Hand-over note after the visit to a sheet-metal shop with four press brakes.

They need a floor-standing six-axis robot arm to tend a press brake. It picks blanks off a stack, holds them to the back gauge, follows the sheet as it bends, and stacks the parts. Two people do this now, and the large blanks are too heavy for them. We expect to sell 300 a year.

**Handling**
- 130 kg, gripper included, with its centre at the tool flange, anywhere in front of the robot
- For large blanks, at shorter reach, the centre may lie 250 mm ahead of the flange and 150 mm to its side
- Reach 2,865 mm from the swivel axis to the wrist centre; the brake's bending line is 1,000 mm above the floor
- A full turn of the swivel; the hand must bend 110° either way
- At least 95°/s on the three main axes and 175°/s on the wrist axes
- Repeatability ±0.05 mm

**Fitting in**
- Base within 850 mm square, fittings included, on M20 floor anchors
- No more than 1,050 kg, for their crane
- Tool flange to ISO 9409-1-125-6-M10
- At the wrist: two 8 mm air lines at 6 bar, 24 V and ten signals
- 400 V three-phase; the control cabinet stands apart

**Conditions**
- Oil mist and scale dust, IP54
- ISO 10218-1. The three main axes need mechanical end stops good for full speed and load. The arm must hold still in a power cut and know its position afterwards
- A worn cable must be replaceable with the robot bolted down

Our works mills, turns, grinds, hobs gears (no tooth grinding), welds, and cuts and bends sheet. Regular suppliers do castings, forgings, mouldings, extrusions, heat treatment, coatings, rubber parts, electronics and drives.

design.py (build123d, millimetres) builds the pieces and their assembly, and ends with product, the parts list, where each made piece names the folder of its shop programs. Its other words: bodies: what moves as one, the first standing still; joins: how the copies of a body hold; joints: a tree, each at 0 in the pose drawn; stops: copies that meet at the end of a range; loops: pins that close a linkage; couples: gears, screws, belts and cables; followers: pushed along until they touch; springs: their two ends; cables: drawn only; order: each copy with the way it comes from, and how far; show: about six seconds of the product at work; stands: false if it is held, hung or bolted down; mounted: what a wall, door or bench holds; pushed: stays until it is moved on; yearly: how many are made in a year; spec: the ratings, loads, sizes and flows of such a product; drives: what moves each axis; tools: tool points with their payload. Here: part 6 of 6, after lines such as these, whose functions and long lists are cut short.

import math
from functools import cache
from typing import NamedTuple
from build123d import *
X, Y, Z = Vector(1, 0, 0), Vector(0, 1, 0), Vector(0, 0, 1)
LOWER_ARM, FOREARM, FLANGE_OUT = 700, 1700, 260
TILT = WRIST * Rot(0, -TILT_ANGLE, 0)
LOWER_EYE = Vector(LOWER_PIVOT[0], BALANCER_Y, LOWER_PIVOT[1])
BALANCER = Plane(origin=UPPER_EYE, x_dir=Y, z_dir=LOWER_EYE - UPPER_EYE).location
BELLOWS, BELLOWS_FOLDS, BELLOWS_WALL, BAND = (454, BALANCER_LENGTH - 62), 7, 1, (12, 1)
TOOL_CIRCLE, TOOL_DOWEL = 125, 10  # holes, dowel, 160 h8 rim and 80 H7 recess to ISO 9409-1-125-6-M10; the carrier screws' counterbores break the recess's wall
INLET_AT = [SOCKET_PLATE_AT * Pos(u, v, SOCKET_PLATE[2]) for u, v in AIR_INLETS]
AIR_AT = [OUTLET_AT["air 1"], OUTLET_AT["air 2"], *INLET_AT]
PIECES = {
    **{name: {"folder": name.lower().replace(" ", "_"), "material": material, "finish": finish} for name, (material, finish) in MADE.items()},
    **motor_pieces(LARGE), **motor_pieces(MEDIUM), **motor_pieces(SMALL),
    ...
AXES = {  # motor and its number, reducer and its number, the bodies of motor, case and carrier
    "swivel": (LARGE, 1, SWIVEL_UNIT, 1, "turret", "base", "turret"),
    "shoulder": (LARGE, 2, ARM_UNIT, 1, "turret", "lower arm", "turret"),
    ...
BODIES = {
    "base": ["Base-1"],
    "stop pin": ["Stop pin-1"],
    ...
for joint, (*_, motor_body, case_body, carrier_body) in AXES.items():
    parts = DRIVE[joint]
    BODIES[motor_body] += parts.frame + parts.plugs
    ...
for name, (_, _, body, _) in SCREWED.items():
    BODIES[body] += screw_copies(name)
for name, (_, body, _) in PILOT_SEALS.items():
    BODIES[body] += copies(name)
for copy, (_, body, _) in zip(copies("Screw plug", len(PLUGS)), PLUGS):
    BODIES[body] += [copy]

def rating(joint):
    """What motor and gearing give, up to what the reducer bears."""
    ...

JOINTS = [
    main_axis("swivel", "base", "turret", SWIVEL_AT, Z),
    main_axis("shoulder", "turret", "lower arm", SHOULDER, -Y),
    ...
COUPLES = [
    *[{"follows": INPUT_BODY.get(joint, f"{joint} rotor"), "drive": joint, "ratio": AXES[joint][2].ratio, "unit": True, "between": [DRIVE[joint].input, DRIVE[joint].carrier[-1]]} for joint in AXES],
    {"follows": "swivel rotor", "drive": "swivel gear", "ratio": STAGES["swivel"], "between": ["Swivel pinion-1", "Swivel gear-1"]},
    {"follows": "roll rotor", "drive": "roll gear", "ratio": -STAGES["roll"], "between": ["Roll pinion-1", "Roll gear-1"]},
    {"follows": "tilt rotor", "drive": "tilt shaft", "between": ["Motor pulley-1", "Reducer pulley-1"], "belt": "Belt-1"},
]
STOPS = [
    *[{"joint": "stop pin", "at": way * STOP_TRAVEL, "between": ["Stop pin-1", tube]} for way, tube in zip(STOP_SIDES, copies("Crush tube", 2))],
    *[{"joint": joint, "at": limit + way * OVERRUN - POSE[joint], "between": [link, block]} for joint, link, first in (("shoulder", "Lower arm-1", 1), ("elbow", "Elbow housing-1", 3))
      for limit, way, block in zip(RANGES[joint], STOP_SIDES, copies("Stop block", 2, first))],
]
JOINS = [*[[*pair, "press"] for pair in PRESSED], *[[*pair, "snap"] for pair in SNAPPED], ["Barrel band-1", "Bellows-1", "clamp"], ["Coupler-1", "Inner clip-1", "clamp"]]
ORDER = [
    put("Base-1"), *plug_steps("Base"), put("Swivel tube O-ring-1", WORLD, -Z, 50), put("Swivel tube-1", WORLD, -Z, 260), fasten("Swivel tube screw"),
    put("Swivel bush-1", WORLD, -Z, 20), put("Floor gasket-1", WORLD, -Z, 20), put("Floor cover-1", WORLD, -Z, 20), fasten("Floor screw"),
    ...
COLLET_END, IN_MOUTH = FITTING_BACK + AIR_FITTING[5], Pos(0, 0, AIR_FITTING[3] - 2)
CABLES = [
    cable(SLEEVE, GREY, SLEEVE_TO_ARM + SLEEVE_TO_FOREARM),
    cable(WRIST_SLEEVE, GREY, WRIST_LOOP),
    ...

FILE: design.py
product = {
    "name": "Six-axis press-brake robot, 130 kg",
    "yearly": 300,
    "pieces": PIECES,
    "bodies": BODIES,
    "joins": JOINS,
    "joints": JOINTS,
    "couples": COUPLES,
    "stops": STOPS,
    "followers": [{"joint": "stop pin", "between": ["Stop pin-1", "Turret-1"], "pushed": True}],
    "loops": [{"between": ["balancer rod", "turret"], "at": list(LOWER_EYE), "axis": list(Y)}],
    # The bellows only folds and carries no load; the spring is the gas in the barrel
    "springs": [{"copy": "Bellows-1", "from": ["balancer barrel", list((BALANCER * Pos(0, 0, BELLOWS[0])).position)], "to": ["balancer rod", list((BALANCER * Pos(0, 0, BELLOWS[1])).position)]}],
    # The balancer takes 4.2 of the 7.6 kN m at full reach; it leaves the shoulder 4.8 at most in front of the robot, and 5.2 with the arm reaching backward
    "drives": [rating(joint) for joint in AXES],
    "tools": [{"on": "Tool flange-1", "at": list((TILT * Pos(0, 0, FLANGE_OUT)).position), "payload_kg": 130}],
    "cables": CABLES,
    "order": ORDER,
    "show": [
        {"move": {"swivel": 70, "shoulder": 68, "elbow": 62, "tilt": -24}, "seconds": 1.6},
        {"move": {"swivel": -25, "shoulder": 38, "elbow": 66, "roll": 180, "tilt": -100, "flange": 90}, "seconds": 1.8},
        {"move": {"shoulder": 56, "elbow": 30, "tilt": -60}, "seconds": 1.1},
        {"move": {"swivel": 0, "shoulder": 0, "elbow": 0, "roll": 0, "tilt": 0, "flange": 0}, "seconds": 1.6},
    ],
    "stands": False,
    "mounted": ["Base-1"],  # by eight M20 anchors, class 10.9, which belong to the floor
    # Floor cover, gaskets, and the boot with its split seal shut the base; hatch, covers, the gland's insert and the outlet's grommet, with a hole for each lead, shut forearm and wrist
    "spec": {"grams": 950000, "volts": 400, "ip": 54, "mates": [["Tool flange-1", f"PCD {TOOL_CIRCLE}"]],
             "flows": [{"of": "air", "bar": 6, "bore": 5, "in": list((inlet * IN_MOUTH).position), "out": list((outlet * IN_MOUTH).position)} for inlet, outlet in zip(INLET_AT, AIR_AT)]},
}
